**Product brief: hull-bottom cleaning robot**

**What and for whom**
- A radio-controlled wheeled robot with a boom. It holds a water-jet cleaning head against the flat bottom of a ship in dry dock.
- Ship-repair yards need it because stripping paint and rust overhead with a hand lance is slow and dangerous.

**Work to be done**
- Strips with water at up to 3,000 bar, about 47 L/min, and draws off the waste.
- Hull bottoms stand 1.5 to 1.8 m above the dock floor.
- Cleans a strip at least 1.5 m wide before it has to drive on.
- Rides over weld seams 5 mm high.
- Travels at 0.5 m/s and climbs a 1 in 10 ramp.
- Works an 8-hour shift without a mains lead.

**Getting there**
- The dock's goods hoist has a 900 mm doorway, a cage 3.0 m long and a limit of 750 kg.

**Connections (given)**
- Pump and vacuum plant stand apart and couple at the rear.
- Water: M24 x 1.5 hose cone, 24 degrees. Suction: 2 inch pipe, 60.3 mm outside.
- The pump's dump valve opens when its 24 V line loses current.
- 48 V on board, to share the yards' service equipment.

**Safety and life**
- Any stop control halts movement, engine and water. Water also stops when the head leaves the hull. To be assessed to EN 1829-1.
- Bearings in the head last 2,000 hours of jetting. Seals and nozzles may be consumables.
- Salt spray, grit and paint slurry every day; no submersion.

**Business**
- 300 a year.
- Works cost at most EUR 28,000, without pump and vacuum plant.
- The maker is a steel fabricator with a small machine shop. There is no money for part-specific tooling, and final assembly is by hand with ordinary lifting gear.

**Design reasoning**

**1. What the hull does to the machine**

The jets point up, so their recoil pushes the head down. At 3,000 bar water leaves at about 775 m/s, and 0.783 kg/s × 775 m/s gives about 610 N. The head must carry that and still press lightly on the hull. I cap its push at 970 N, and that load runs through boom, column and wheels.

**2. Covering 1.5 m without driving**

A boom fixed straight ahead would be simplest. A head that passes the doorway cleans about 0.47 m, though, so 1.5 m takes four passes. I put the boom on a slewing column. Its head is 1,302 mm from the slew axis and swings 30 degrees each way. With the hull at 1.8 m the strip is still 1.71 m wide.

The boom pin is 1,195 mm high. Between -3 and 24.5 degrees the casters reach from 1.43 to 2.03 m.

Slewing against 970 N with a friction of 0.2 takes 970 × 0.2 × 1.3 = 250 N m. A bought 7 inch worm slewing drive could give 900 N m; its driver holds it to 500. It carries the overturning moment and locks itself. Its hollow centre takes the cables.

**3. Lifting from the tail**

A cylinder ahead of the column would stand in the slurry and push. I pin it behind, between the column's foot and the boom's tail, so it pulls and its rod can't buckle under the head's load. Head push, head weight and boom make about 2.0 kN m. Over the shortest lever, 476 mm, that is 4.2 kN, and the self-contained 48 V electro-hydraulic unit gives 7 kN.

- Boom: 101.6 mm square tube, 3 mm wall, S355; 2.0 kN m gives about 55 MPa.
- Column: 139.7 × 4.76 mm tube; about 30 MPa.

**4. Fitting a 3.0 m cage**

Fully out and level, the machine is about 3.1 m long. The boom's tip therefore slides in by 300 mm, which makes it about 2.8 m. It moves only between jobs, so a hand-turned Tr16 × 4 screw does it. A second actuator would cost more and do nothing during work.

The tip is a 76.2 mm aluminium extrusion on eight acetal pads. The most loaded pad, in the boom's mouth, takes about 4.3 kN, roughly 1.5 MPa. Two clamp screws take up the play.

**5. Pressing gently on an uneven hull**

A rigid head would rely on the cylinder to follow every seam. Instead the head hangs in a two-axis gimbal and floats 30 mm on four guide rods against one spring. Its rate is 81,500 × 9⁴ / (8 × 129³ × 5) = 6.2 N/mm.

- The lift holds the float at 20 mm. I estimate that 180 to 260 N then reaches the six casters.
- At 27 mm a sensor blocks further raising. The spring then gives 1,310 N; less about 35 kg of floating weight, that leaves the 970 N.
- The brush's clamp band lies 10 mm below the caster tops and clears a 5 mm seam.

**6. Turning 3,000 bar**

Pressure on the shaft's 6 mm stem lifts it with 300 N/mm² × 28.3 mm² = 8.5 kN. Life rises with the number of matched bearings to the power 2.1. Two 7204 B would last about 1,200 hours and three about 2,900, so I fit three.

The jets lean back 3 degrees and give 610 × sin 3° × 0.215 m = 6.9 N m. Spinning up the water takes 4.6 N m, and the rest covers most of the seal's friction. A frameless 48 V motor, rated 3 N m, starts the rotor and holds 1,200 rpm. A hydraulic motor would need oil lines along the boom.

Four arms carry eight 0.5 mm nozzles. Each pipe seals in 60 degree metal cones, so its bar can be aimed before the gland is tightened. Every cone port has a weep hole.

**7. Driving with a load out in front**

The head is 1,257 mm ahead of the front axle. Pressing with 970 N, it takes 970 × 1,257 / 1,130 = 1.1 kN off the rear axle, which I estimate carries 2.7 kN. So the front wheels drive and the rear ones steer. Both axles are rigid, and an uneven floor lifts a steered wheel, not a driven one.

- Travel: 190 N m a wheel gives 2 × 190 / 0.205 = 1,850 N. The ramp and rolling take about 830 N, and the rest pulls hoses.
- Steering: I estimate that tyre scrub takes 46 N m at the gearbox. A worm reducer gives 80 N m and holds without a brake.

**8. Power and stopping**

A 3 kW diesel generator charges four 12 V, 80 Ah lead-acid batteries low in the side boxes. They weigh 106 kg. Lithium would be lighter, but the mass limit doesn't need it and it costs more.

The stop button, the receiver's stop relay and the charger's inhibit contact are in series. They feed contactor, brake, fuel solenoid and, through the float sensor, the pump's dump-valve line. That line has current only while the hull holds the head down by at least 8 mm.

**9. Hoses and cables**

One DN8 water hose runs along the floor to the nose, and a second one from there in a free loop beside the column to the head. Both need a bend radius of 250 mm. Two suction hoses join under the boom and lead to a strainer at the nose; a 2 inch pipe runs back along the floor. Motor and sensor cables for the head rise inside the column.

**How it is made**

At 300 a year no mould, pattern or press tool pays back.
- Frame, covers, hood: S235, laser-cut, folded and welded, then powder-coated. Sheet parts are flat blanks with straight bends; one wing serves all four corners of the side boxes.
- Column, boom, lugs: S355 tube and plate, sawn or laser-cut, and welded. The column lugs' bores are finished in line after welding.
- Pins: one 25 mm pin in five places, turned from 420, hardened and ground.
- Shroud and brackets: 304, rolled or folded, for salt and slurry.
- Gimbal ring and carrier: turned from thick 6061 tube.
- Shaft: hardenable stainless steel, machined and hardened.
- Spray hub and bars: 17-4PH stainless steel, bought ready aged, machined, then sent out for autofrettage.
- Bought: transaxle, slewing drive, cylinder, generator, batteries, bearings, high-pressure fittings, casters, electronics.

**Order of assembly**

1. Weld and coat frame and plinth.
2. Slide in suction pipe and transaxle from the front; fit knuckles, steering gear and wheels.
3. Bolt down the slewing drive; slide in batteries from the sides.
4. Fit guard, nose, decks, control box, generator and hood.
5. Bolt on the column; pin on cylinder and boom.
6. Hang the head last, then hook on its springs.

For service, the pressure seal comes out with its elbow after four screws. The guide rods cage the float spring, so the swivel comes out without releasing it.

**Check against the brief**

- 3,000 bar: to be proof-tested. The shaft's 3.2 mm bore costs about 110 bar.
- Hull 1.5 to 1.8 m: met, 1.43 to 2.03 m.
- Strip 1.5 m: met, 1.71 m at the worst height, boom out.
- Seams 5 mm: met for clearance, 10 mm; suction to be tested.
- 0.5 m/s: met, 0.64 m/s. Ramp: met on torque; grip on slurry to be tested.
- 8-hour shift: to be tested. I estimate an average demand near 1 kW.
- 900 mm doorway: met driving straight, 815 mm. At full lock the rear tyres span about 950 mm.
- 3.0 m cage: met, about 2.8 m, boom in and level. 750 kg: met, 650 kg.
- Connections: met, at the rear an M24 × 1.5 stub with a 24 degree cone, a 60.3 mm suction pipe and, over the right rear wheel, a 24 V socket for the dump valve's line. 48 V: met, 4 × 12 V.
- Stops and EN 1829-1: to be tested.
- Bearings 2,000 h: thrust set calculated at 2,900 h; lower ball bearing, polymer bushes and caster bearings to be tested.
- Salt, grit and slurry: not shown. Coating, seals and the joints of aluminium with stainless steel need a salt-spray and slurry test.
- Cost: not costed; parts and shop hours must be added up against the EUR 28,000 before release. Lead-acid batteries, the hand screw, shared pins and tool-free sheet work serve it.

Weak spots, all still open:
- The crossing bores in spray hub and bars see about three times the water pressure, near 900 MPa, each time the pressure comes up, also after the dump valve has opened. Hardened 420 would be too brittle for that, so both are of 17-4PH, which is tougher, yields at about 1,000 MPa and costs more. Autofrettage at 5,000 bar takes the bores' edges to 3 × 500 = 1,500 MPa, past yield. I estimate that this leaves them about 500 MPa of compression, so each rise then pulls with about 400 MPa. Their fatigue and corrosion still need testing. A burst could throw out steel and water, so before release a pressure-cycle test must set after how many such rises hub and bars are replaced.
- At 1.5 m the boom is level and the head tips only 3.5 degrees nose up, so it can't follow a steeper rise ahead. It must also enter nose first. The buyer must still be asked how steeply his hulls rise over the dock floor; for more than 3.5 degrees the yoke's stop slots must be longer, its rest pads lower or softer, and the head's clearance to the boom worked out again.
- If the head caught while slewing at the drive's full 1.5 kN m peak, the boom's bushes would briefly see about 105 MPa. Under a 1.8 m hull, where the raised head stands 1.24 m from the slew axis, that would also tip the machine with 1,500 / 1.24 × 1.8 = 2.2 kN m, while its weight holds it with 650 × 9.81 × 0.35 = 2.2 kN m, and with less when the head is out to one side. So the slew driver's current limit is set to hold the torque to 500 N m. That is twice what slewing takes, and tips with only 500 / 1.24 × 1.8 = 0.7 kN m. Before release the limit must be tried with a caught head.

design.py (build123d, millimetres) builds the pieces and their assembly, and ends with product, the parts list, where each made piece names the folder of its shop programs. Its other words: bodies: what moves as one, the first standing still; joins: how the copies of a body hold; joints: a tree, each at 0 in the pose drawn; stops: copies that meet at the end of a range; loops: pins that close a linkage; couples: gears, screws, belts and cables; rolls: how it runs on the floor; springs: their two ends; cables: drawn only; order: each copy with the way it comes from, and how far; show: about six seconds of the product at work; along: threaded on before the wire is fixed; bends: pressed aside as the other moves; yearly: how many are made in a year; spec: the ratings, loads, sizes and flows of such a product; drives: what moves each axis; tools: tool points with their payload; unit: two parts of one bought reducer or screw. Part 1 of 6:

FILE: design.py
"""Radio-controlled vehicle that strips ship bottoms with 3,000 bar water: chassis, slewing column, boom and jet head."""

import math
from functools import cache

from build123d import *

# x to the right, y forward, z up; the origin lies on the floor under the rear (steered) axle.

# ---------------------------------------------------------------- stock
T2, T3, T5, T8, T10, T12, T16, T19 = 1.9, 3.04, 4.76, 7.94, 9.53, 12.7, 15.88, 19.05
BEND_R = {T2: 2, T3: 3.5, T5: 5}
SIDES = (-1, 1)  # left, right

# ---------------------------------------------------------------- wheels: 4.00-8 on split rims, 4 x M12 on a 100 circle
WIDTH, WHEELBASE = 815, 1130
TYRE_R, TYRE_W, TREAD_LUGS, TREAD_DEPTH = 205, 112, 20, 13
WHEEL_X = (WIDTH - TYRE_W) / 2
RIM_R, RIM_HALF, RIM_T, RIM_LIP_R = 101.5, 40, 4, 118
STUD_R, RIM_BOLT_R, PILOT_D = 50, 74, 68
HUB_FACE, HUB_FLANGE_D, HUB_FLANGE_T = WHEEL_X - RIM_T, 124, 12

# ---------------------------------------------------------------- frame
DECK, FLOOR = 367, 97
UNDER, FLOOR_TOP = DECK - T3, FLOOR + T5
FLOOR_HALF, FLOOR_REAR, FLOOR_FRONT, TAIL_TOP = 203, -140, 1290, 172
RAIL_X, RAIL_EDGE, RAIL_LINE = 185, 222, 206  # web, edge of its flange, screw line
RAIL_FLANGE = (-100, 1210)
SIDE_X, TUB_REAR, TUB_FRONT, TUB_BOTTOM = 392, 246, 884, 142
TUB_FLOOR, TUB_MID = TUB_BOTTOM + T3, (TUB_REAR + TUB_FRONT) / 2
WING_H, WING_FLANGE = UNDER - TUB_FLOOR, 30
PANEL_SCREW_IN, PANEL_SCREW_RISE = 20, 88
CORNER_TUBE, CORNER_WALL, CORNER_R, CORNER_LENGTH = 38.1, 3, 5, 164
FENDER_X, FENDER_TOP, FENDER_RAMP, FENDER_FLAT, FENDER_LIP, FENDER_DROP = 260, 438, 111, 245, 45, 27
HATCH_REAR, NOSE_KNEE, NOSE_FRONT = 492, 1248, 1298
GUARD_HALF, GUARD_REAR, GUARD_KNEE, GUARD_BOTTOM, INLET_Z = 236, -218, 311, 166, 280
REAR_EYE, FRONT_EYE, EYE_BLOCK = (355, 296), (RAIL_LINE, 1100), (22, 66)
HANDLE_X, HANDLE_Y, HANDLE_SPAN = 237, 645, 96
HATCH_SCREWS = [(s * RAIL_LINE, y) for s in SIDES for y in (520, 855)]
DECK_SEAM = 1075  # both decks slide out from under the column's foot
DECK_SCREWS = [(s * RAIL_LINE, y) for s in SIDES for y in (912, 1045, 1185)]
NOSE_SCREWS = [(s * 150, 1230) for s in SIDES]
CHIN_SCREWS = [(s * 120, 1272) for s in SIDES]
GUARD_SCREWS = [(x, -118) for x in (-150, 0, 150)]

# ---------------------------------------------------------------- water line: DN8 hose for 3,200 bar, and 9/16 inch tube in standard cone ports
WATER_HOSE_D, WATER_HOSE_R, WATER_X, NOSE_ELBOW_Z = 22, 250, 145, 130  # outside, least bend radius, its lane
HOSE_THREAD, HOSE_END_L, ELBOW_HALF, ELBOW_MOUTH, ELBOW_STUB = 24, 70, 17, 28, 27  # M24 x 1.5 with a 24 degree cone
CLIP_REACH, CLIP_RISE, FLOOR_CLIP_Y = 22, 16, (700, 880)

# ---------------------------------------------------------------- suction line: 2 inch pipe
PIPE_D, PIPE_WALL, PIPE_X, PIPE_REAR, PIPE_FRONT = 60.325, 2.8, 88, -228, 1320
PIPE_JOG_Y, PIPE_JOG, PIPE_R = 10, 20, 180
PIPE_Z = FLOOR_TOP + PIPE_D / 2
PIPE_SLANT = (PIPE_X - 2 * PIPE_R * (1 - math.cos(math.radians(PIPE_JOG)))) / math.sin(math.radians(PIPE_JOG))
PIPE_RUN = PIPE_FRONT - PIPE_JOG_Y - 2 * PIPE_R * math.sin(math.radians(PIPE_JOG)) - PIPE_SLANT * math.cos(math.radians(PIPE_JOG))
SADDLES, SADDLE_SPAN = [(PIPE_X, -60), (0, 790)], 92
POT_Y, POT_D, POT_TOP, POT_BOLT = 1385, 127, 510, (85, 270)
POT_STUB_Z, POT_STUB_L, POT_STUB_RISE = 290, 155, 40
STUB_D, STUB_WALL, CUFF_L, HOSE_D = 57.15, 1.5, 36, 64

# ---------------------------------------------------------------- pins and bushes: 25 H8/f7, one size for kingpins and boom
PIN_D, PIN_PLAY, BUSH_D, BUSH_FLANGE, PRESS, LEAD_IN = 25, 0.03, 32, 2, 0.04, 0.5
SHAFT_SEAT = 20.01  # k5
RING_PRESS, GLUE_GAP = 0.02, 0.05  # on the diameter: outer rings in their seats, and the bonded motor
FORK_GAP = 63.5
FORK_OUT, EYE_HALF = FORK_GAP / 2 + T12, FORK_GAP / 2 - BUSH_FLANGE - 0.25
KEEPER_REACH, KEEPER_PITCH, GREASE_Z = 34, 13, (21, 68)  # the grease comes out in the bushes

# ---------------------------------------------------------------- steering axle
# The beam is rigid. The weight lies ahead of the middle, so an uneven floor lifts a steered wheel, and both driven and braked wheels stay down.
BEAM, BEAM_WALL, BEAM_HALF, BEAM_R = FORK_GAP, T8, 243, 12
BEAM_TOP = TYRE_R + BEAM / 2
KINGPIN_X, KNUCKLE, COLLAR = 285, 50.8, 12
HUB_X, HUB_L, SPINDLE_THREAD = KINGPIN_X + KNUCKLE / 2 + COLLAR, 55, 29.5  # M20 x 1.5
B6205, B6204 = (25, 52, 15, 33.6), (20, 47, 14, 28.6)  # bore, outside, width, inner ring
# Both tie rods start from one bolt on the pitman arm's middle line. At full lock the inner wheel stands at 30 degrees and the outer at 24,
# so both roll about one centre.
ARM_IN, ARM_BACK, BALL_W, BALL_WASHER = 8, 114, 16, 2.5
BALL_Z = (178, 178 + BALL_W + BALL_WASHER)  # left, right
STEER_Y, PITMAN_L, PITMAN_HUB, VANE_R, STEER_SWING = -121, 70, 26, 84, 48
STEER_STOP_D, STEER_STOP_L = 15.875, 36
STEER_PLATE_SCREWS = [(x, y) for x in (-45, 115) for y in (-14, 14)]
STEER_GEAR_SCREWS = [(x, y) for x in (-30, 30) for y in (-30, 30)]
STEER_SENSOR, STEER_TOP = (-70, STEER_Y), BEAM_TOP + T10
ROD_END_L, ROD_END_GRIP = 50, 18
TIE_SPAN = math.hypot(KINGPIN_X - ARM_IN, ARM_BACK + STEER_Y + PITMAN_L)
TIE_L, TIE_THREAD = TIE_SPAN - 2 * (ROD_END_L - ROD_END_GRIP), 34

# ---------------------------------------------------------------- transaxle, batteries, generator, controls
AXLE_BOLTS = [(y, z) for y in (-42, 42) for z in (-52, 52)]
AXLE_MOTOR = (-165, 14)
BATTERY, BATTERY_X, BATTERY_Y = (330, 170, 172), 205, (398, 568)
POST, POST_RECESS = (146, 50, 148), (26, 32)  # the terminals' middle; depth and height of the recess in which they stand
BAY_REAR, BAY_MID, BAY_FRONT = BATTERY_Y[0] - BATTERY[1] / 2, sum(BATTERY_Y) / 2, BATTERY_Y[1] + BATTERY[1] / 2
BATTERY_TOP = TUB_FLOOR + BATTERY[2]
STRAP_X, STRAP_W = 300, 40
STRAP_SCREWS = (BAY_REAR - 20, BAY_FRONT + 20)
WING_HOLE_X, RAIL_HOLE, GROMMET_D = 283, (200, 300), 32
UNIT_Y, UNIT_Z = 776, 250  # travel controller on the left rail, charger on the right
UNIT_SCREWS = [(y, z) for y in (-68, 68) for z in (-50, 50)]
FUSE, FUSE_SPAN = (291, 250), 76  # y, z on the right rail, beside the bank's plus terminal
MOUNTS, MOUNT_H = [(s * RAIL_LINE, y) for s in SIDES for y in (-60, 200)], 30
EXHAUST, INLET_PLUG, EARTH = (-150, 70), (335, 855), (835, 335)  # x, y; the charger's mains inlet; y, z of its earth screw
BOX_Y, BOX_HALF, BOX_H, LID_H, LID_SCREW = 370, (192, 88), 175, 22, (50, 12)
BOX_FLOOR, GASKET_T, GASKET_GAP = DECK + T2, 3, 2
LID_Z = BOX_FLOOR + BOX_H + GASKET_GAP
DRIVERS = {"Slew driver": (-172, 100), "Steering driver": (-139, 96), "Lift driver": (-106, 80), "Rotor driver": (-73, 76), "Converter": (-40, 90)}  # x, height
DRIVER_SPAN = 136
CONTACTOR, BUS, CONTACTOR_SPAN = (42, 402), (-6, 402), 84
BOARD_AT, BOARD, BOARD_T, STANDOFF = (128, BOX_Y), (96, 150), 1.6, 10
BOARD_HOLES = [(x, y) for x in (-43, 43) for y in (-70, 70)]
PLUGS = {"supply": (2, -41, 40), "bus": (5, -41, 22), "contactor": (2, -41, 4), "stop": (2, -41, -10), "brake": (2, -41, -24),  # poles, x, y
         "charger": (2, -41, -38), "steering centre": (3, -24, -68), "slew left": (3, -8, -68), "slew right": (3, 8, -68), "work lamp": (2, 24, -68),
         "receiver": (6, 41, -32), "generator": (6, 41, -8), "status lamp": (2, 41, 11), "float": (5, -18, 68), "pump": (2, 20, 68)}
TRUNK, TRUNK_SIZE, TRUNK_PITCH = (22, 319), (88, 60), (12, 14)
TRUNK_WAYS = {  # the cables that pass the box's floor: diameter, column, row
    "work lamp": (5, 0, 0), "gauge": (4, 0, 1), "minus": (9, 0, 2), "slew left": (4, 0, 3),
    "travel plus": (9, 1, 0), "travel minus": (9, 1, 1), "travel bus": (6, 1, 2), "slew right": (4, 1, 3),
    "lift": (11, 2, 0), "rotor": (10, 2, 1), "float": (5, 2, 2), "slew encoder": (6, 2, 3),
    "charge": (7, 3, 0), "brake": (4, 3, 1), "charger": (4, 3, 2), "slew": (12, 3, 3), "key in": (9, 4, 0), "key out": (9, 4, 1),
    "steering centre": (4, 5, 0), "stop": (5, 5, 1), "plus": (9, 5, 2), "steering": (9, 6, 0), "pump": (5, 6, 1), "status lamp": (4, 6, 2)}
TRUNK_HOLES = {name: (TRUNK_PITCH[0] * (column - 3), TRUNK_PITCH[1] * (row - 1.5)) for name, (_, column, row) in TRUNK_WAYS.items()}
BOX_GLANDS = [(x, DECK + 125) for x in (-150, -108, 96, 130, 164)]
BOX_SCREWS = [(x, BOX_Y + s * DRIVER_SPAN / 2) for x, _ in DRIVERS.values() for s in SIDES] \
    + [(x, y + s * CONTACTOR_SPAN / 2) for x, y in (CONTACTOR, BUS) for s in SIDES]
BOARD_POSTS = [(BOARD_AT[0] + x, BOARD_AT[1] + y) for x, y in BOARD_HOLES]

# ---------------------------------------------------------------- plinth and hood, sizes on the inner skin
HOOD_HALF, HOOD_REAR, HOOD_FRONT, HOOD_TOP, CHAMFER = 273, -177, 505, 1011, 45
HOOD_MID, HOOD_LONG = (HOOD_REAR + HOOD_FRONT) / 2, (HOOD_FRONT - HOOD_REAR) / 2
SILL, CREASE, PLINTH_INSET = 517, 492, 35
SIDE_KNEE, FRONT_KNEE, FRONT_RAKE = 846, 860, 0.625
HOOD_BROW = HOOD_FRONT - FRONT_RAKE * (HOOD_TOP - FRONT_KNEE)
ROOF, BACK = HOOD_TOP + T2, HOOD_REAR - T2
SPINE_HALF, DOOR_GAP, HOOD_SEAL, RIB_X, RIB_DEPTH, SEAM = 156, 2, 2.4, 124, 28, 0.2
SPINE_SCREWS = [(x, HOOD_MID + s * (HOOD_LONG - 19)) for x in (-80, 80) for s in SIDES]
FAN_Z, FAN_RINGS, FAN_SLOT, FAN_SPOKES, FAN_WEB = 634, (58, 72, 86, 101), 9, 8, 6
VENT_Y, VENT_PITCH, VENT_ROWS = 165, 68, ((855, 5, 62), (765, 4, 74))  # row: height, groups, slot length
HINGE_X, HINGE_Y, HINGE_RISE, HINGE_HOLE, DOOR_SWING = SPINE_HALF + DOOR_GAP / 2, (-65, 345), 7, (18, 18), 135
LATCH_Y, LATCH_Z, LATCH_CUT, LATCH_HOLE, LATCH_THROW, BOLT_X = HOOD_MID, 581, (66, 92), (39, 36), 12, 262
RECEIVER_Z, RECEIVER, RECEIVER_CASE, RECEIVER_LID = 846, (240, 305), 56, 24
RECEIVER_SCREWS = [(x, z) for x in (-90, 90) for z in (-120, 120)]
CONDUIT_X, GLAND_X, GLAND_Z = (-55, 0), (-145, -100), 422
PLATE_HOLES = [(x, z) for x in (8, 158) for z in (423, 480)]
BEACON_Y, BEACON_SPAN = 10, 100

# ---------------------------------------------------------------- slew and column
COLUMN_Y, SLEW, SLEW_SWING = 1085, 2, 30
PAD_Z, PAD_HALF, RING_TOP, RING_BOLT_R, DUCT_D = 273, 165, 371, 115, 70
PAD_TOP = PAD_Z + T12
WORM_X, WORM_Z, WORM_RATIO = 131, 35, 73
SLEW_BOLTS = [(x, s * y) for x, y in ((65, 140), (-65, 140), (-150, 60)) for s in SIDES]
RING_BOLTS = [a + b for a in range(0, 360, 90) for b in (30, 60)]
FOOT_D, COLUMN_D, COLUMN_WALL, COLUMN_H, PIVOT_H = 290, 139.7, 4.76, 754, 824  # heights from the ring's top
LUG_HALF = FORK_GAP / 2 - BUSH_FLANGE - 0.75  # the boom's welded fork goes over the bushes with 1.5 of end play
GUSSET, FOOT_PIN, FOOT_KEEPER = (55, 100), (-110, 54), 35
# A post on the slew pad stands in a notch of the column's foot, and stops the slew just beyond the limit switches.
SLEW_STOP, SLEW_POST_R, SLEW_POST, SLEW_POST_TOP = SLEW_SWING + 3, 133, (40, 56), RING_TOP + T16  # width at its top and its root
COLUMN_PORT_Z, CAP_SLOT_Y, CAP_SLOT = 150, 31, (54, 24)

# ---------------------------------------------------------------- boom; origin on its pin, y along it
LIFT, LIFT_HIGH, STROKE = 20.5, 24.5, 250
BOOM, BOOM_WALL, BOOM_R, BOOM_AXIS, BOOM_TAIL, BOOM_TIP, TAIL_PIN = 101.6, 3, 6, 99, -666, 760, -565
BOOM_UNDER, BOOM_TOP = BOOM_AXIS - BOOM / 2, BOOM_AXIS + BOOM / 2
CAP_SCREW_Y, CAP_SCREW_RISE = BOOM_TAIL + 20, 30
TIP, TIP_REAR, EXTENSION, TIP_PORT = 76.2, 390, 300, 29
PAD, PAD_T, PAD_PITCH, PAD_SINK = (57.15, 70), 9.525, (40, 42), 13.2
FRONT_PAD_Y, REAR_PAD_Y = BOOM_TIP - 39, TIP_REAR + 37
STOP_Y = (REAR_PAD_Y - PAD[1] / 2 - 5 - EXTENSION, REAR_PAD_Y + PAD[1] / 2 + 5)
CLAMP_Y, CLIP_Y, CLIP_X = (560, 660), (190, 400), 22
# Two clips on the right side lead the water hose down under the Y-piece, and leave it room to bend with the tip section pushed in.
SIDE_CLIP, SIDE_CLIP_DIP, SIDE_CLIP_PITCH = (160, 80), 15, 30  # y, z of the front one
SIDE_CLIPS = [(SIDE_CLIP[0] - s * math.cos(math.radians(SIDE_CLIP_DIP)), SIDE_CLIP[1] + s * math.sin(math.radians(SIDE_CLIP_DIP)))
              for s in (SIDE_CLIP_PITCH, 0)]
# With the tail cap off, a 10 mm socket turns the Tr16 x 4 screw that moves the tip section: 500 N takes 1.5 N m, and it locks itself.
LEAD_D, LEAD_PITCH, BULKHEAD_Y, LEAD_PILOT, LEAD_BEARING_R, LEAD_NUT_R = 16, 4, BOOM_TAIL + 62, 28, 21, 19
JUNCTION_Y, JUNCTION_BOLT, JUNCTION_HALF, BRANCH, BRANCH_L, TRUNK_L = 612, 45, 41, 55, 105, 62
JUNCTION_Z = BOOM_UNDER - T10 - JUNCTION_HALF
LAMP_Y, LAMP_PIN, LAMP_TILT, LAMP_LUG = -532, 18, 2, (40, 14)

# ---------------------------------------------------------------- head; origin in the gimbal's middle, z toward the hull
HEAD_Y, HEAD_Z, HEAD_PITCH, HEAD_ROLL = 1302, 108, -2, -3
SHROUD_Z, SHROUD_R, SHROUD_H, BRUSH_R, BRUSH_TOP = 99, 269, 87, 300, 230  # takes the 500 disc
SHROUD_TOP = SHROUD_Z + T3 + SHROUD_H
SUPPORT_Z, SUPPORT_D, OUTLET_X, OUTLET_L = SHROUD_Z - T10, 204, 224, 50
CASTERS, CASTER_R, CASTER_TRAIL, CASTER_AXLE, CASTER_D = range(30, 360, 60), 376, 20, 82, 75
BAND_TOP = SHROUD_Z + CASTER_AXLE + CASTER_D / 2 - 10  # passes over a weld cap of 6
BRACKET_HALF, TAB, TAB_BOLTS, ANCHOR_R, ANCHOR_EYE = 24, (30, 18, 72), [(16, 32), (16, 56)], 290, 12
REAR_CASTER, REAR_RISE = 270, 9  # its shelf stands higher, and clears the pushed-in boom at full float and tilt
# Plain bearings of polymer, which run dry and wet: bore, outside, length under the flange, flange, its thickness
# The gimbal's bush closes to 20 E10 as it is pressed in, which leaves it room to swell.
GIMBAL_BUSH, GUIDE_BUSH = (20.1, 23, 7.5, 30, 1.5), (16, 18, 11, 24, 1)
FLOAT, GUIDE_R, GUIDE_D, GUIDE_SEAT, GUIDE_HOLE = 30, 84, 15.875, 15.9, (8, 28)
FLOAT_SET = 20  # where the lift keeps the float
SENSOR_AT, SENSOR_PORT = -20, (18, 1.5, 17)  # angle; thread, pitch, depth tapped
CARRIER_R, CARRIER_Z, POCKET_R, BUFFER_SEAT = 97, (-60, SUPPORT_Z - FLOAT - GUIDE_BUSH[4]), 71, -42
GUIDE_END = CARRIER_Z[0] - GUIDE_BUSH[4]
SHOULDER, GIMBAL_PLAY, GIMBAL_H, GIMBAL_BORE, FLAT, FLAT_Z = (20, 40, 16, 22), 0.2, 38, 212, 1, -13  # ISO 7379 20 x 40 with M16 x 22
GIMBAL_R = CARRIER_R - FLAT + SHOULDER[1] - GIMBAL_BUSH[4] - GIMBAL_PLAY
YOKE_HALF = GIMBAL_R - FLAT + SHOULDER[1] - GIMBAL_BUSH[4] - GIMBAL_PLAY
YOKE_BACK, YOKE_Z, YOKE_R, YOKE_REACH = 170, (-55, 38), 122, 76
TIP_FRONT = HEAD_Y - YOKE_BACK
# The pitch dowels and the roll dowels each stop the head with its whole load on one caster.
PITCH, STOP_R, STOP_D, STOP_L = (-29, 3.5), 52, 16, 80
ROLL_DOWELS, ROLL_DOWEL_Z, ROLL_DOWEL_R, ROLL_DOWEL_L = (20, 160), -45, 76, 50
ROLL_TIP = ((ROLL_DOWEL_R + ROLL_DOWEL_L - 1) * math.cos(math.radians(ROLL_DOWELS[0])), ROLL_DOWEL_Z + STOP_D / 2)
ROLL = -math.degrees(math.asin(GIMBAL_H / 2 / math.hypot(*ROLL_TIP)) + math.atan2(ROLL_TIP[1], ROLL_TIP[0]))
# The four springs outweigh the head at every pitch. They draw the free head back on two rubber pads, a little nose down from the boom's line, and right it in roll.
REAR_SPRING, FRONT_SPRING, HOOK = (19, 2.2, 116), (18, 2.5, 110), 6  # outside, wire, free length
REST_AT, REST_Z, REST_PAD = (122, -42), -48, (20, 25)
# The buffer carries the head's weight, the hoses, the balance springs and the jets' recoil; what is left presses the casters on the hull.
BUFFER_D, BUFFER_WIRE, BUFFER_COILS, BUFFER_FREE = 138, 9, 5, 316
# 3,000 bar on the stem in the seal lifts the shaft with 8.5 kN: a sealed, matched set of three 7204 B carries that for 2,900 hours at 1,200 rpm.
SWIVEL_R, STATOR_R, SWIVEL_BOLT_R, CAP_BOLT_R, THRUST_COUNT = 55, 42.5, 46, 49, 3
BOSS_TOP, UPPER_BEARING_Z, STATOR_Z, LOWER_BEARING_Z, CAP_FACE, CAP_Z, END_PLAY = 112, 48, 38, -23, -31, -54, 0.2
SHAFT_END, STEM_TOP, SHAFT_BORE, SEAL_D, SEAL_SQUEEZE = CAP_Z - 15, CAP_Z + 9, 3.2, (6, 12), 0.4
# What passes the pressure seal leaves by four vents, under a lip seal that shuts off bearing and motor.
LEAK_SEAL, LEAK_SEAL_Z, VENT_D, VENT_Z = (14, 30, 7), LOWER_BEARING_Z - 9, 6, -40
ELBOW_PILOT, ELBOW_BOLT_R, ELBOW_TURN, ELBOW_PORT, ELBOW_DIP = 24, 18.5, 45, -26, 45
HUB_Z, SPRAY_Z, SPRAY_HUB_D, SPOT_FACE, ROTOR_ANGLE = 134, 167, 76, (30, 3), 34
SLINGER_Z, SPANNER, SPANNER_Z = BOSS_TOP + 1, 17, (119, HUB_Z - 4)  # the flats hold the shaft while the hub is drawn to 80 N m
HUB_PORT_R, HUB_BORE, HUB_CROSS_BORE = SPRAY_HUB_D / 2 - SPOT_FACE[1], 5, 4.5
SPRAY_PIPE, SPRAY_BAR, SPRAY_BAR_R, BAR_BORE, NOZZLE_R = (14.287, 4.76), (31.75, 38.1), (156, 250), 7.5, (195, 235)
NOZZLE_FACE = SPRAY_BAR[1] - SPRAY_BAR[0] / 2
# Each bar is set to this lean with a gauge, and held while its gland is drawn tight.
JET_LEAN = 3
# Water ports: thread, pitch, depth tapped, depth to the seat. Shaft and pipes seal metal on metal in 60 degree cones, each with a weep hole.
SHAFT_PORT, PIPE_PORT, NOZZLE_PORT, SEAT_D, NOSE_D = (16, 1.5, 19, 22), (26, 1.5, 16, 19), (8, 1, 10.5, 12), 9.4, 8.2
CONE = 0.5 / math.tan(math.radians(30))  # length of the cone for each mm of diameter
NOSE_SINK, PIPE_THREAD, COLLAR_Z = (SEAT_D - NOSE_D) * CONE, (14, 1.5, 21), (-13, -2)  # left-hand thread; the collar, from the port's mouth
SHAFT_TOP, PIPE_SINK = HUB_Z + SHAFT_PORT[3] + NOSE_SINK, PIPE_PORT[3] + NOSE_SINK
SPRAY_PIPE_L, INLET_PIPE_L = SPRAY_BAR_R[0] - HUB_PORT_R + 2 * PIPE_SINK, WATER_X - 2 * ELBOW_MOUTH + 2 * PIPE_SINK


# ================================================================ drawing aids
HERE = [Location()]


def at(point, z=(0, 0, 1), x=None):
    """A place whose z axis points along z."""
    return Plane(origin=point, z_dir=z, x_dir=x).location


def on_top(points, z, down=False):
    return [at((x, y, z), (0, 0, -1 if down else 1), (1, 0, 0)) for x, y in points]


def polar(r, angle):
    return r * math.cos(math.radians(angle)), r * math.sin(math.radians(angle))


def circle_of(r, count, start=0):
    return [polar(r, start + 360 * k / count) for k in range(count)]


def outline(points, plane=Plane.XY):
    """A closed sketch through points (x, y) or (x, y, corner radius)."""
    flat = [p[:2] for p in points]
    if sum(a[0] * b[1] - a[1] * b[0] for a, b in zip(flat, flat[1:] + flat[:1])) < 0:
        flat.reverse()
    with BuildSketch(plane) as sketch:
        Polygon(*flat, align=None)
        for x, y, r in (p for p in points if len(p) == 3):
            fillet(sketch.vertices().sort_by_distance((x, y, 0))[0], r)
    return sketch.sketch


def eye_outline(foot_a, foot_b, r, plane=Plane.XY):
    """A lug: a round end of radius r about the origin, with tangents to two foot points (counter-clockwise)."""
    touch = [polar(r, math.degrees(math.atan2(p[1], p[0]) + s * math.acos(r / math.hypot(*p)))) for p, s in ((foot_b, 1), (foot_a, -1))]
    with BuildSketch(plane) as sketch:
        with BuildLine():
            edge = Polyline(touch[1], foot_a, foot_b, touch[0])
            TangentArc(touch[0], touch[1], tangent=edge % 1)
        make_face()
    return sketch.sketch


def spin(profile):
    """Revolves a list of (radius, z) about z."""
    revolve(outline(profile, Plane.XZ), Axis.Z)


def block(x, y, z, r=0, mode=Mode.ADD):
    """A box between the given limits, its upright corners rounded by r."""
    corners = [(a, b, r) if r else (a, b) for a, b in ((x[0], y[0]), (x[1], y[0]), (x[1], y[1]), (x[0], y[1]))]
    extrude(outline(corners, Plane.XY.offset(z[0])), z[1] - z[0], dir=(0, 0, 1), mode=mode)


def rod(start, way, d, length, mode=Mode.ADD):
    add(Solid.make_cylinder(d / 2, length, Plane(origin=start, z_dir=way)), mode=mode)


def hexagon(across, z0, z1, mode=Mode.ADD):
    extrude(outline(circle_of(across / math.sqrt(3), 6), Plane.XY.offset(z0)), z1 - z0, mode=mode)


def holes(places, d, depth, blind=False):
    """Drills into the work from each place; a blind hole ends in the drill's point."""
    profile = [(0, 0, 1.5), (d / 2, 0, 1.5), (d / 2, 0, -depth), (0, 0, -depth - 0.3 * d * blind)]
    drill = Solid.revolve(Face(Wire.make_polygon(profile)), 360, Axis.Z)
    add([place * drill for place in places], mode=Mode.SUBTRACT)


def seats(places, d, depth, both=False):
    """Reamed or bored holes with a lead-in at the mouth, or at both ends."""
    r, far = d / 2, [(d / 2, 0, LEAD_IN - depth), (d / 2 + LEAD_IN, 0, -depth)] if both else [(d / 2, 0, -depth)]
    profile = [(0, 0, 1), (r + LEAD_IN + 1, 0, 1), (r, 0, -LEAD_IN), *far, (0, 0, -depth)]
    reamer = Solid.revolve(Face(Wire.make_polygon(profile)), 360, Axis.Z)
    add([place * reamer for place in places], mode=Mode.SUBTRACT)


def ports(places, port, cone=True):
    """Tapped, flat-bottomed water ports, each with a cone seat or a flat one."""
    d, pitch, tapped, depth = port
    holes(places, d, tapped)
    holes(places, round(d - pitch + 0.01, 1), depth)
    if cone:
        seat = Solid.make_cone(0, SEAT_D / 2, SEAT_D * CONE, Plane.XY.offset(-depth - SEAT_D * CONE))
        add([place * seat for place in places], mode=Mode.SUBTRACT)


def nose(port):
    """The end of a shaft or pipe that seals in such a port, as (radius, distance from its tip)."""
    d, plain = port[0], port[0] - 2
    cone = (plain - NOSE_D) * CONE
    return [(NOSE_D / 2, 0), (plain / 2, cone), (plain / 2, cone + 0.8), (d / 2, cone + 1.8)]


def fold(facets, t, out, parents=None, r=None, gap=0, relief=0):
    """Folded sheet. facets: convex outlines on one skin, each bent from its parent; the metal lies on the side out of the first.
    Free edges stand back by gap, and each bend ends relief short of its corners."""
    r, parents = r or BEND_R[t], parents or range(len(facets) - 1)
    facets = [[Vector(p) for p in f] for f in facets]
    normal = lambda f: (f[1] - f[0]).cross(f[2] - f[1]).normalized()
    sides = lambda f: list(zip(f, f[1:] + f[:1]))
    if normal(facets[0]).dot(Vector(out)) < 0:
        facets[0].reverse()
    back, bends = [[gap] * len(f) for f in facets], []
    for child, parent in enumerate(parents, 1):
        if any(e in sides(facets[parent]) for e in sides(facets[child])):
            facets[child].reverse()
        i, j = next((i, j) for i, e in enumerate(sides(facets[parent])) for j, g in enumerate(sides(facets[child])) if e == g[::-1])
        (a, b), n, m = sides(facets[parent])[i], normal(facets[parent]), normal(facets[child])
        radius = -r if n.cross(m).dot(b - a) > 0 else r + t
        back[parent][i] = back[child][j] = abs(radius) * math.tan(math.radians(n.get_angle(m)) / 2)
        bends.append((parent, i, child, j, radius))
    flats = []
    for f, offsets in zip(facets, back):
        inward = [normal(f).cross(b - a).normalized() for a, b in sides(f)]
        flats.append([])
        for k, corner in enumerate(f):
            c = inward[k - 1].dot(inward[k])
            flats[-1].append(corner + (inward[k - 1] * (offsets[k - 1] - c * offsets[k])
                                       + inward[k] * (offsets[k] - c * offsets[k - 1])) / (1 - c * c))
    solids = [Solid.extrude(Face(Wire.make_polygon(f)), normal(f) * t) for f in flats]
    for parent, i, child, j, radius in bends:
        (a, b), (d, c), n, m = sides(flats[parent])[i], sides(flats[child])[j], normal(flats[parent]), normal(flats[child])
        way = (b - a).normalized()
        a, b = a + way * (max(0, (c - a).dot(way)) + relief), b + way * (min(0, (d - b).dot(way)) - relief)
        solids.append(Solid.revolve(Face(Wire.make_polygon([a, b, b + n * t, a + n * t])), n.get_angle(m), Axis(a + n * radius, n.cross(m))))
    add(solids)


def strip(profile, x0, x1):
    """The facets of a strip from x0 to x1 that follows a list of (y, z)."""
    return [[(x0, *a), (x1, *a), (x1, *b), (x0, *b)] for a, b in zip(profile, profile[1:])]


def tray(half_x, half_y, height):
    """The facets of an open box about the origin."""
    base = [(-half_x, -half_y, 0), (half_x, -half_y, 0), (half_x, half_y, 0), (-half_x, half_y, 0)]
    return [base] + [[a, b, (*b[:2], height), (*a[:2], height)] for a, b in zip(base, base[1:] + base[:1])]


def square_tube(size, wall, r, z0, z1):
    with BuildSketch(Plane.XY.offset(z0)) as sketch:
        RectangleRounded(size, size, r)
        RectangleRounded(size - 2 * wall, size - 2 * wall, r - wall, mode=Mode.SUBTRACT)
    extrude(sketch.sketch, z1 - z0)


def sleeve(bore, outside, z0, z1):
    spin([(bore / 2, z0), (outside / 2, z0), (outside / 2, z1), (bore / 2, z1)])


def ramp_place(side, front, down):
    """On a fender's ramp, down from its crest; z stands out of the top face."""
    way = 1 if front else -1
    fall = Vector(0, -way * FENDER_RAMP, DECK - FENDER_TOP).normalized()
    crest = Vector(side * (FENDER_X + SIDE_X) / 2, TUB_MID + way * (TUB_FRONT - TUB_MID + FENDER_RAMP), FENDER_TOP)
    return at(crest + fall * down, (0, -way * (FENDER_TOP - DECK), FENDER_RAMP), (1, 0, 0))


def plinth_place(x, z):
    """On the outside of the plinth's leaning back."""
    out = Vector(0, DECK + 2 * SEAM - CREASE, -PLINTH_INSET).normalized()
    return at(Vector(x, HOOD_REAR + PLINTH_INSET * (CREASE - z) / (CREASE - DECK - 2 * SEAM), z) + out * T2, out, (1, 0, 0))


def cylinder_span(lift):
    """The lift cylinder's length from pin to pin."""
    y, z = polar(TAIL_PIN, lift)
    return math.hypot(y - FOOT_PIN[0], z + PIVOT_H - FOOT_PIN[1])


GAUGE_AT, ISOLATOR_AT, STOP_AT = ramp_place(-1, True, 60), ramp_place(1, True, 60), ramp_place(-1, False, 24)
PUMP_SOCKET_AT = ramp_place(1, False, 24)
CLOSED = cylinder_span(LIFT_HIGH)  # the stroke lowers the boom from there to -3 degrees


# ================================================================ frame
def make_floor():
    with BuildPart() as p:
        block((-FLOOR_HALF, FLOOR_HALF), (FLOOR_REAR, FLOOR_FRONT), (0, T5), 3)
        holes(on_top(CHIN_SCREWS, T5), 9, T5)
        holes(on_top([(x + s * SADDLE_SPAN / 2, y) for x, y in SADDLES for s in SIDES], T5), 5, T5)
        holes(on_top([(WATER_X - CLIP_REACH, y) for y in FLOOR_CLIP_Y], T5), 6, T5)
        holes(on_top([EXHAUST], T5), 36, T5)  # exhaust
        holes(on_top([(-120, y) for y in (100, 560, 1020)], T5), 14, T5)  # drains
    return p.part


def make_right_rail():
    """Web with windows for beam, tie rod, batteries and transaxle, and a flange for the decks"""
    rear, slot, step = FLOOR_REAR + T5, 35, UNDER - 14
    with BuildPart() as p:
        fold([[(RAIL_X - T5, y, z) for y, z in ((rear, FLOOR_TOP), (FLOOR_FRONT, FLOOR_TOP), (FLOOR_FRONT, UNDER), (rear, UNDER))],
              [(x, y, UNDER) for x, y in ((RAIL_X - T5, rear), (RAIL_X - T5, FLOOR_FRONT), (RAIL_EDGE, FLOOR_FRONT), (RAIL_EDGE, rear))]],
              T5, (1, 0, 0))
        with BuildSketch(Plane.YZ):
            add(outline([(rear, step), (RAIL_FLANGE[0], step, 4), (RAIL_FLANGE[0], DECK), (rear, DECK)]))
            add(outline([(RAIL_FLANGE[1], DECK), (RAIL_FLANGE[1], step, 4), (NOSE_KNEE - 8, step), (FLOOR_FRONT, step - 45), (FLOOR_FRONT, DECK)]))
            add(outline([(rear, TAIL_TOP - 10), (-52, TAIL_TOP - 10, 12), (-52, 250, 12), (rear, 250)]))
            add(outline([(BAY_REAR - 8, TUB_BOTTOM), (BAY_FRONT + 36, TUB_BOTTOM), (BAY_FRONT + 36, 335, 12), (BAY_REAR - 8, 335, 12)]))
            with Locations((0, TYRE_R)):
                RectangleRounded(BEAM + 0.3, BEAM + 0.3, BEAM_R + 0.15)
            with Locations((WHEELBASE + 100, TYRE_R)):
                SlotCenterToCenter(200, 2 * slot)
            with Locations([(WHEELBASE + y, TYRE_R + z) for y, z in AXLE_BOLTS]):
                Circle(5.5)
            with Locations(RAIL_HOLE):
                Circle(GROMMET_D / 2)
        extrude(amount=RAIL_EDGE + 1, mode=Mode.SUBTRACT)
        tapped = [(UNIT_Y + y, UNIT_Z + z) for y, z in UNIT_SCREWS] + [(FUSE[0], FUSE[1] + s * FUSE_SPAN / 2) for s in SIDES] + [EARTH]
        holes([at((RAIL_X, y, z), (1, 0, 0)) for y, z in tapped], 5, T5)
        holes(on_top([q for q in HATCH_SCREWS + DECK_SCREWS if q[0] > 0], UNDER), 5, T5)
        holes(on_top([q for q in MOUNTS if q[0] > 0], UNDER), 9, T5)
        holes(on_top([FRONT_EYE], UNDER), 13, T5)
    return p.part


def make_left_rail():
    with BuildPart() as p:
        add(mirror(make_right_rail(), Plane.YZ, mode=Mode.PRIVATE))
    return p.part


def make_tail_plate():
    with BuildPart() as p:
        with BuildSketch():
            add(outline([(-FLOOR_HALF, 0), (FLOOR_HALF, 0), (FLOOR_HALF, TAIL_TOP - FLOOR_TOP, 3), (-FLOOR_HALF, TAIL_TOP - FLOOR_TOP, 3)]))
            with Locations((PIPE_X, 0)):
                SlotCenterToCenter(PIPE_D, PIPE_D + 1.5, 90, mode=Mode.SUBTRACT)
            with Locations((0, 40)):
                SlotOverall(18, 7, mode=Mode.SUBTRACT)
        extrude(amount=T5)
    return p.part


def make_side_floor():
    """Floor of a side box, with a tongue under the batteries."""
    edge, tongue = SIDE_X - T3, PIPE_X + PIPE_D / 2 + 7
    with BuildPart() as p:
        extrude(outline([(RAIL_X, TUB_REAR), (edge, TUB_REAR), (edge, TUB_FRONT), (RAIL_X, TUB_FRONT), (RAIL_X, BAY_FRONT + 4),
                         (tongue, BAY_FRONT + 4, 8), (tongue, BAY_REAR - 4, 8), (RAIL_X, BAY_REAR - 4)]), T3, both=False)
        holes(on_top([(STRAP_X, y) for y in STRAP_SCREWS], T3), 6.6, T3)
    return p.part


def make_wing():
    """End wall of a side box; alike top and bottom, so that one piece serves all four corners."""
    edge, half = SIDE_X - T3, WING_H / 2
    with BuildPart() as p:
        fold([[(x, 0, z) for x, z in ((RAIL_X, -half), (edge, -half), (edge, half), (RAIL_X, half))],
              [(edge, y, z) for y, z in ((0, -half), (WING_FLANGE, -half), (WING_FLANGE, half), (0, half))]], T5, (0, 1, 0))
        for z in ((-half, 11 - half), (half - 11, half)):
            block((RAIL_X, RAIL_EDGE + 1), (0, T5), z, mode=Mode.SUBTRACT)
        holes([at((edge, PANEL_SCREW_IN, s * PANEL_SCREW_RISE), (1, 0, 0)) for s in SIDES], 5, T5)
        holes([at((WING_HOLE_X, T5, 0), (0, 1, 0))], GROMMET_D, T5)  # cables
    return p.part


def make_corner_tube():
    with BuildPart() as p:
        square_tube(CORNER_TUBE, CORNER_WALL, CORNER_R, 0, CORNER_LENGTH)
    return p.part


def make_eye_block():
    """Takes a rear lifting eye, and is welded to the wing's web and to its flange"""
    (inner, long), outer = EYE_BLOCK, SIDE_X - T3 - T5 - REAR_EYE[0]
    with BuildPart() as p:
        extrude(outline([(-inner, 0), (outer - 6, 0), (outer, 6), (outer, long, 10), (-inner, long, 10)]), T16)
        holes(on_top([(0, REAR_EYE[1] - TUB_REAR - T5)], T16), 12, T16)
    return p.part


def make_slew_pad():
    """Carries the slewing drive between the rails"""
    with BuildPart() as p:
        block((T5 - RAIL_X, RAIL_X - T5), (-PAD_HALF, PAD_HALF), (0, T12))
        holes([Pos(0, 0, T12)], DUCT_D, T12)
        holes(on_top(SLEW_BOLTS, T12), 12, T12)
    return p.part


def make_slew_post():
    """Hard stop of the slew, welded on the slew pad"""
    (top, root), knee, height = SLEW_POST, UNDER - PAD_TOP - 5, SLEW_POST_TOP - PAD_TOP
    half = [(root / 2, 0), (top / 2, knee), (top / 2, height, 2)]
    with BuildPart() as p:
        extrude(outline(half + [(-x, *rest) for x, *rest in half[::-1]]), T12)
    return p.part


def make_ledge():
    with BuildPart() as p:
        block((RAIL_EDGE, FENDER_X), (TUB_FRONT, NOSE_KNEE), (0, T3))
    return p.part


def make_cheek():
    """Closes the inner side of a front fender."""
    with BuildPart() as p:
        extrude(outline([(TUB_FRONT, UNDER), (NOSE_KNEE, UNDER), (NOSE_KNEE, FENDER_TOP - 6), (TUB_FRONT + FENDER_RAMP + FENDER_FLAT, FENDER_TOP),
                         (TUB_FRONT + FENDER_RAMP, FENDER_TOP), (TUB_FRONT, DECK)]), T3)
    return p.part


def fender(side):
    """One strip over both wheels and the side box."""
    half = [(0, DECK), (FENDER_RAMP, FENDER_TOP), (FENDER_RAMP + FENDER_FLAT, FENDER_TOP),
            (FENDER_RAMP + FENDER_FLAT + FENDER_LIP, FENDER_TOP - FENDER_DROP)]
    profile = [(TUB_REAR - y, z) for y, z in half[::-1]] + [(TUB_FRONT + y, z) for y, z in half]
    with BuildPart() as p:
        fold(strip(profile, side * FENDER_X, side * SIDE_X), T3, (0, 0, -1))
        for y, z in (profile[0], profile[-1]):
            fillet(p.edges().filter_by(lambda e: abs(e.length - T3) < 0.01).sort_by_distance((side * SIDE_X, y, z))[0], 18)
        holes(on_top([(side * REAR_EYE[0], REAR_EYE[1])], DECK), 13, T3)
    return p.part


def make_left_fender():
    with BuildPart() as p:
        add(fender(-1))
        with BuildSketch(Plane(GAUGE_AT)):
            Rectangle(58, 28)
        extrude(amount=-T3, mode=Mode.SUBTRACT)
        holes([STOP_AT], 22.5, T3)
    return p.part


def make_right_fender():
    with BuildPart() as p:
        add(fender(1))
        holes([ISOLATOR_AT, PUMP_SOCKET_AT, Pos(*INLET_PLUG, DECK)], 22.5, T3)
    return p.part


def make_rear_deck():
    """Floor of the engine bay, with an opening for exhaust and cooling air"""
    narrow, wide, rear = HOOD_HALF - PLINTH_INSET + 2, FENDER_X, HOOD_REAR + PLINTH_INSET - 2
    half = [(narrow, rear), (narrow, TUB_REAR), (wide, TUB_REAR), (wide, HATCH_REAR - 2)]
    with BuildPart() as p:
        with BuildSketch():
            add(outline(half + [(-x, y) for x, y in half[::-1]]))
            with Locations((0, 5)):
                RectangleRounded(336, 190, 20, mode=Mode.SUBTRACT)
            with Locations(TRUNK):
                RectangleRounded(*TRUNK_SIZE, 12, mode=Mode.SUBTRACT)
        extrude(amount=T3)
        for places, d in ((MOUNTS, 9), (GUARD_SCREWS, 6.6), (BOX_SCREWS, 5.5), (BOARD_POSTS, 3)):
            holes(on_top(places, T3), d, T3)
    return p.part


def make_hatch():
    with BuildPart() as p:
        block((1.5 - FENDER_X, FENDER_X - 1.5), (HATCH_REAR, TUB_FRONT - 2), (0, T3), 3)
        holes(on_top(HATCH_SCREWS, T3), 5.5, T3)
        holes(on_top([(s * HANDLE_X, HANDLE_Y + k * HANDLE_SPAN / 2) for s in SIDES for k in SIDES], T3), 5.5, T3)
    return p.part


def deck(rear, front):
    """One of two covers that meet round the slewing ring."""
    half = FENDER_X - T3 - 1
    block((-half, half), (rear, front), (0, T3), 3)
    holes(on_top([(0, COLUMN_Y)], T3), 262, T3)
    side = SLEW_POST[0] / 2 + 2
    block((-SLEW_POST_R - T12 - 2, 0), (COLUMN_Y - side, COLUMN_Y + side), (0, T3), 2, Mode.SUBTRACT)  # the slew's stop
    holes(on_top([q for q in DECK_SCREWS + NOSE_SCREWS if rear < q[1] < front], T3), 5.5, T3)


def make_middle_deck():
    with BuildPart() as p:
        deck(TUB_FRONT, DECK_SEAM - 1)
    return p.part


def make_front_deck():
    with BuildPart() as p:
        deck(DECK_SEAM + 1, NOSE_KNEE)
        holes(on_top([(s * FRONT_EYE[0], FRONT_EYE[1]) for s in SIDES], T3), 13, T3)
    return p.part


def make_side_panel():
    with BuildPart() as p:
        block((TUB_REAR - TUB_MID, TUB_FRONT - TUB_MID), (-WING_H / 2 - T3, WING_H / 2 - 0.5), (0, T3), 2)
        holes(on_top([(s * (TUB_FRONT - TUB_MID - PANEL_SCREW_IN), k * PANEL_SCREW_RISE) for s in SIDES for k in SIDES], T3), 5.5, T3)
    return p.part


def make_rear_guard():
    with BuildPart() as p:
        fold(strip([(RAIL_FLANGE[0] - 4, UNDER), (FLOOR_REAR - 8, UNDER), (GUARD_REAR, GUARD_KNEE), (GUARD_REAR, GUARD_BOTTOM)], -GUARD_HALF,
                   GUARD_HALF), T3, (0, 0, -1))
        holes(on_top(GUARD_SCREWS, UNDER), 6.6, T3)
        holes([at((0, GUARD_REAR, INLET_Z), (0, -1, 0))], HOSE_THREAD + 0.5, T3)
    return p.part


def make_nose():
    """Closes the frame in front and carries the strainer pot"""
    with BuildPart() as p:
        fold(strip([(NOSE_KNEE - 32, UNDER), (NOSE_KNEE, UNDER), (NOSE_FRONT, 318), (NOSE_FRONT, FLOOR - T3), (NOSE_FRONT - 42, FLOOR - T3)],
                   -FLOOR_HALF, FLOOR_HALF), T3, (0, 0, -1))
        with BuildSketch(Plane.XZ.offset(-NOSE_FRONT)):
            with Locations((0, PIPE_Z - 40)):
                SlotCenterToCenter(80, 74, 90)
        extrude(amount=45, mode=Mode.SUBTRACT)
        holes(on_top(NOSE_SCREWS, UNDER), 5.5, T3)
        holes(on_top(CHIN_SCREWS, FLOOR), 9, T3)
        holes([at((s * POT_BOLT[0], NOSE_FRONT, POT_BOLT[1]), (0, 1, 0)) for s in SIDES], 9, T3)
        holes([at((WATER_X, NOSE_FRONT, NOSE_ELBOW_Z), (0, 1, 0))], HOSE_THREAD + 0.5, T3)
    return p.part


def make_battery_strap():
    """A cross over a pair of batteries: two legs hold them down, and two tabs catch their ends"""
    x, y, h, leg = BATTERY[0] / 2 + 1.5, BATTERY[1] + 1.5, BATTERY[2], STRAP_X - BATTERY_X
    top, *legs = [*strip([(-y, h), (y, h)], -x, x), *[f for s in SIDES for f in strip([(s * y, h), (s * y, 0), (s * (y + 30), 0)], -x, x)]]
    tabs = [[(s * x, -y, h), (s * x, y, h), (s * x, y, h - 22), (s * x, -y, h - 22)] for s in SIDES]
    with BuildPart() as p:
        fold([top, *legs, *tabs], T3, (0, 0, 1), [0, 1, 0, 3, 0, 0])
        for s in SIDES:
            for xs in ((-2 * x, leg - STRAP_W / 2), (leg + STRAP_W / 2, 2 * x)):
                block(xs, (s * STRAP_W / 2, s * 2 * y), (0, 2 * h), 6, Mode.SUBTRACT)
        holes(on_top([(leg, b - BAY_MID) for b in STRAP_SCREWS], T3), 6.6, T3)
    return p.part

def make_suction_pipe():
    with BuildPart() as p:
        with BuildLine() as path:
            run = Line((PIPE_X, PIPE_REAR), (PIPE_X, PIPE_JOG_Y))
            run = JernArc(run @ 1, run % 1, PIPE_R, PIPE_JOG)
            run = Line(run @ 1, run @ 1 + (run % 1) * PIPE_SLANT)
            run = JernArc(run @ 1, run % 1, PIPE_R, -PIPE_JOG)
            Line(run @ 1, run @ 1 + (run % 1) * PIPE_RUN)
        with BuildSketch(Plane((PIPE_X, PIPE_REAR, 0), z_dir=(0, 1, 0))):
            Circle(PIPE_D / 2)
            Circle(PIPE_D / 2 - PIPE_WALL, mode=Mode.SUBTRACT)
        sweep(path=path.line)
    return p.part


# ================================================================ pins and bushes
PIN_PROFILE = [(0, 0), ((PIN_D - PIN_PLAY) / 2 - 1, 0), ((PIN_D - PIN_PLAY) / 2, 2), ((PIN_D - PIN_PLAY) / 2, 2 * FORK_OUT - 0.5),
               ((PIN_D - PIN_PLAY) / 2 - 0.5, 2 * FORK_OUT), (0, 2 * FORK_OUT)]


def make_pin():
    """Drilled for grease from its plain end"""
    with BuildPart() as p:
        spin(PIN_PROFILE)
        holes(on_top([(0, 0)], 0, down=True), 8, 10)
        holes(on_top([(0, 0)], 0, down=True), 7, GREASE_Z[1] + 2, blind=True)
        holes([at((PIN_D / 2, 0, z), (1, 0, 0)) for z in GREASE_Z], 3, PIN_D / 2)
        holes(on_top([(0, s * KEEPER_PITCH / 2) for s in SIDES], 2 * FORK_OUT), 5, 16, blind=True)
    return p.part


def make_keeper():
    """Flag that keeps a pin from turning and from walking out."""
    with BuildPart() as p:
        with BuildSketch():
            add(eye_outline((KEEPER_REACH + 10, -8), (KEEPER_REACH + 10, 8), 18))
            with Locations([(0, s * KEEPER_PITCH / 2) for s in SIDES]):
                Circle(2.75, mode=Mode.SUBTRACT)
            with Locations((KEEPER_REACH, 0)):
                Circle(4.5, mode=Mode.SUBTRACT)
        extrude(amount=T5)
    return p.part


def bush_profile(bore, outside, flange, length):
    """A flanged bush, bored larger by what it closes as it is pressed in; the flange stands on z = 0."""
    r, R = (bore + PIN_PLAY + PRESS) / 2, (outside + PRESS) / 2
    return [(r + 0.4, -length), (R - 0.5, -length), (R, 1 - length), (R, 0), (flange / 2, 0), (flange / 2, BUSH_FLANGE), (r + 0.4, BUSH_FLANGE),
            (r, BUSH_FLANGE - 0.4), (r, 0.4 - length)]


BUSH_PROFILE = bush_profile(PIN_D, BUSH_D, 42, 12.5)


def make_bush():
    with BuildPart() as p:
        spin(BUSH_PROFILE)
    return p.part


# ================================================================ steering axle
def make_axle_beam():
    with BuildPart() as p:
        square_tube(BEAM, BEAM_WALL, BEAM_R, -BEAM_HALF, BEAM_HALF)
        holes([at((y, BEAM / 2, x), (0, 1, 0)) for x, y in STEER_PLATE_SCREWS], 8, BEAM_WALL)
    return p.part


def make_fork_lug():
    reach = KINGPIN_X - RAIL_X - 10
    with BuildPart() as p:
        extrude(eye_outline((reach, -22), (reach, 22), 26), T12, dir=(0, 0, 1))
        seats([Pos(0, 0, T12)], PIN_D, T12, both=True)
        holes([Pos(KEEPER_REACH, 0, T12)], 8, T12)
    return p.part


def make_knuckle():
    with BuildPart() as p:
        Box(KNUCKLE, KNUCKLE, 2 * EYE_HALF)
        seats([Pos(0, 0, EYE_HALF)], BUSH_D, 2 * EYE_HALF, both=True)
        holes([at((KNUCKLE / 2, 0, 0), (1, 0, 0))], 20, 14)
    return p.part


SPINDLE_SEAT = COLLAR + HUB_L - 4
SPINDLE_PROFILE = [(0, -8), (9.4, -8), (9.95, -7.4), (9.95, 0), (19, 0), (19, 6), (16.5, 8.5), (16.5, COLLAR), (12.495, COLLAR),
                   (12.495, SPINDLE_SEAT - 1),
                   (11.9, SPINDLE_SEAT), (10, SPINDLE_SEAT), (10, 93.8), (8.8, 95), (0, 95)]


def make_spindle():
    with BuildPart() as p:
        spin(SPINDLE_PROFILE)
    return p.part


def make_steering_arm():
    root = ARM_BACK - KNUCKLE / 2
    with BuildPart() as p:
        extrude(eye_outline((ARM_IN + 20, root), (ARM_IN - 20, root), 14, Plane.XY.offset(-T10 / 2)), T10, dir=(0, 0, 1))
        holes([Pos(0, 0, T10 / 2)], 12, T10)
    return p.part


def hub_profile():
    face, seat, deep, body = HUB_FACE - HUB_X, (B6205[1] - RING_PRESS) / 2, B6205[2], PILOT_D / 2
    return [(seat + 0.5, 0), (body - 1, 0), (body, 1), (body, face - HUB_FLANGE_T), (HUB_FLANGE_D / 2, face - HUB_FLANGE_T),
            (HUB_FLANGE_D / 2, face), (body, face),
            (body, HUB_L - 1), (body - 1, HUB_L), (seat + 0.5, HUB_L), (seat, HUB_L - 0.5), (seat, HUB_L - deep), (seat - 3.5, HUB_L - deep),
            (seat - 3.5, deep), (seat, deep), (seat, 0.5)]


def make_hub():
    with BuildPart() as p:
        spin(hub_profile())
        holes(on_top(circle_of(STUD_R, 4, 45), HUB_FACE - HUB_X), 12, HUB_FLANGE_T)
    return p.part


SPACER_PROFILE = [(12.7, 0), (15.5, 0), (15.5, HUB_L - 2 * B6205[2]), (12.7, HUB_L - 2 * B6205[2])]


def make_hub_spacer():
    with BuildPart() as p:
        spin(SPACER_PROFILE)
    return p.part


TIE_PROFILE = [(0, 0), (4.8, 0), (6, 1.2), (6, TIE_THREAD), (7.9375, TIE_THREAD + 2), (7.9375, TIE_L - TIE_THREAD - 2), (6, TIE_L - TIE_THREAD),
               (6, TIE_L - 1.2), (4.8, TIE_L), (0, TIE_L)]


def make_tie_rod():
    with BuildPart() as p:
        spin(TIE_PROFILE)
    return p.part


def stop_place(x, y, side):
    """Where a point of the pitman arm stands at full lock."""
    spot = (Pos(0, STEER_Y) * Rot(0, 0, side * STEER_SWING) * Pos(x, y)).position
    return spot.X, spot.Y


STEER_STOPS = [stop_place(PITMAN_HUB + STEER_STOP_D / 2, 55, -1), stop_place(-62, -STEER_STOP_D / 2, 1)]


def make_steering_plate():
    with BuildPart() as p:
        extrude(outline([(-60, STEER_Y - 68, 10), (60, STEER_Y - 68, 10), (130, -40, 10), (130, 27, 10), (-60, 27, 10), (-86, STEER_Y, 10)]), T10)
        holes(on_top(STEER_PLATE_SCREWS + [(x, STEER_Y + y) for x, y in STEER_GEAR_SCREWS], T10), 9, T10)
        holes(on_top([(0, STEER_Y)], T10), 50.4, T10)
        holes(on_top([STEER_SENSOR], T10), 8, T10)
        holes(on_top(STEER_STOPS, T10), 16, T10)
    return p.part


def make_steering_stop():
    with BuildPart() as p:
        rod((0, 0, 0), (0, 0, 1), STEER_STOP_D, STEER_STOP_L)
    return p.part
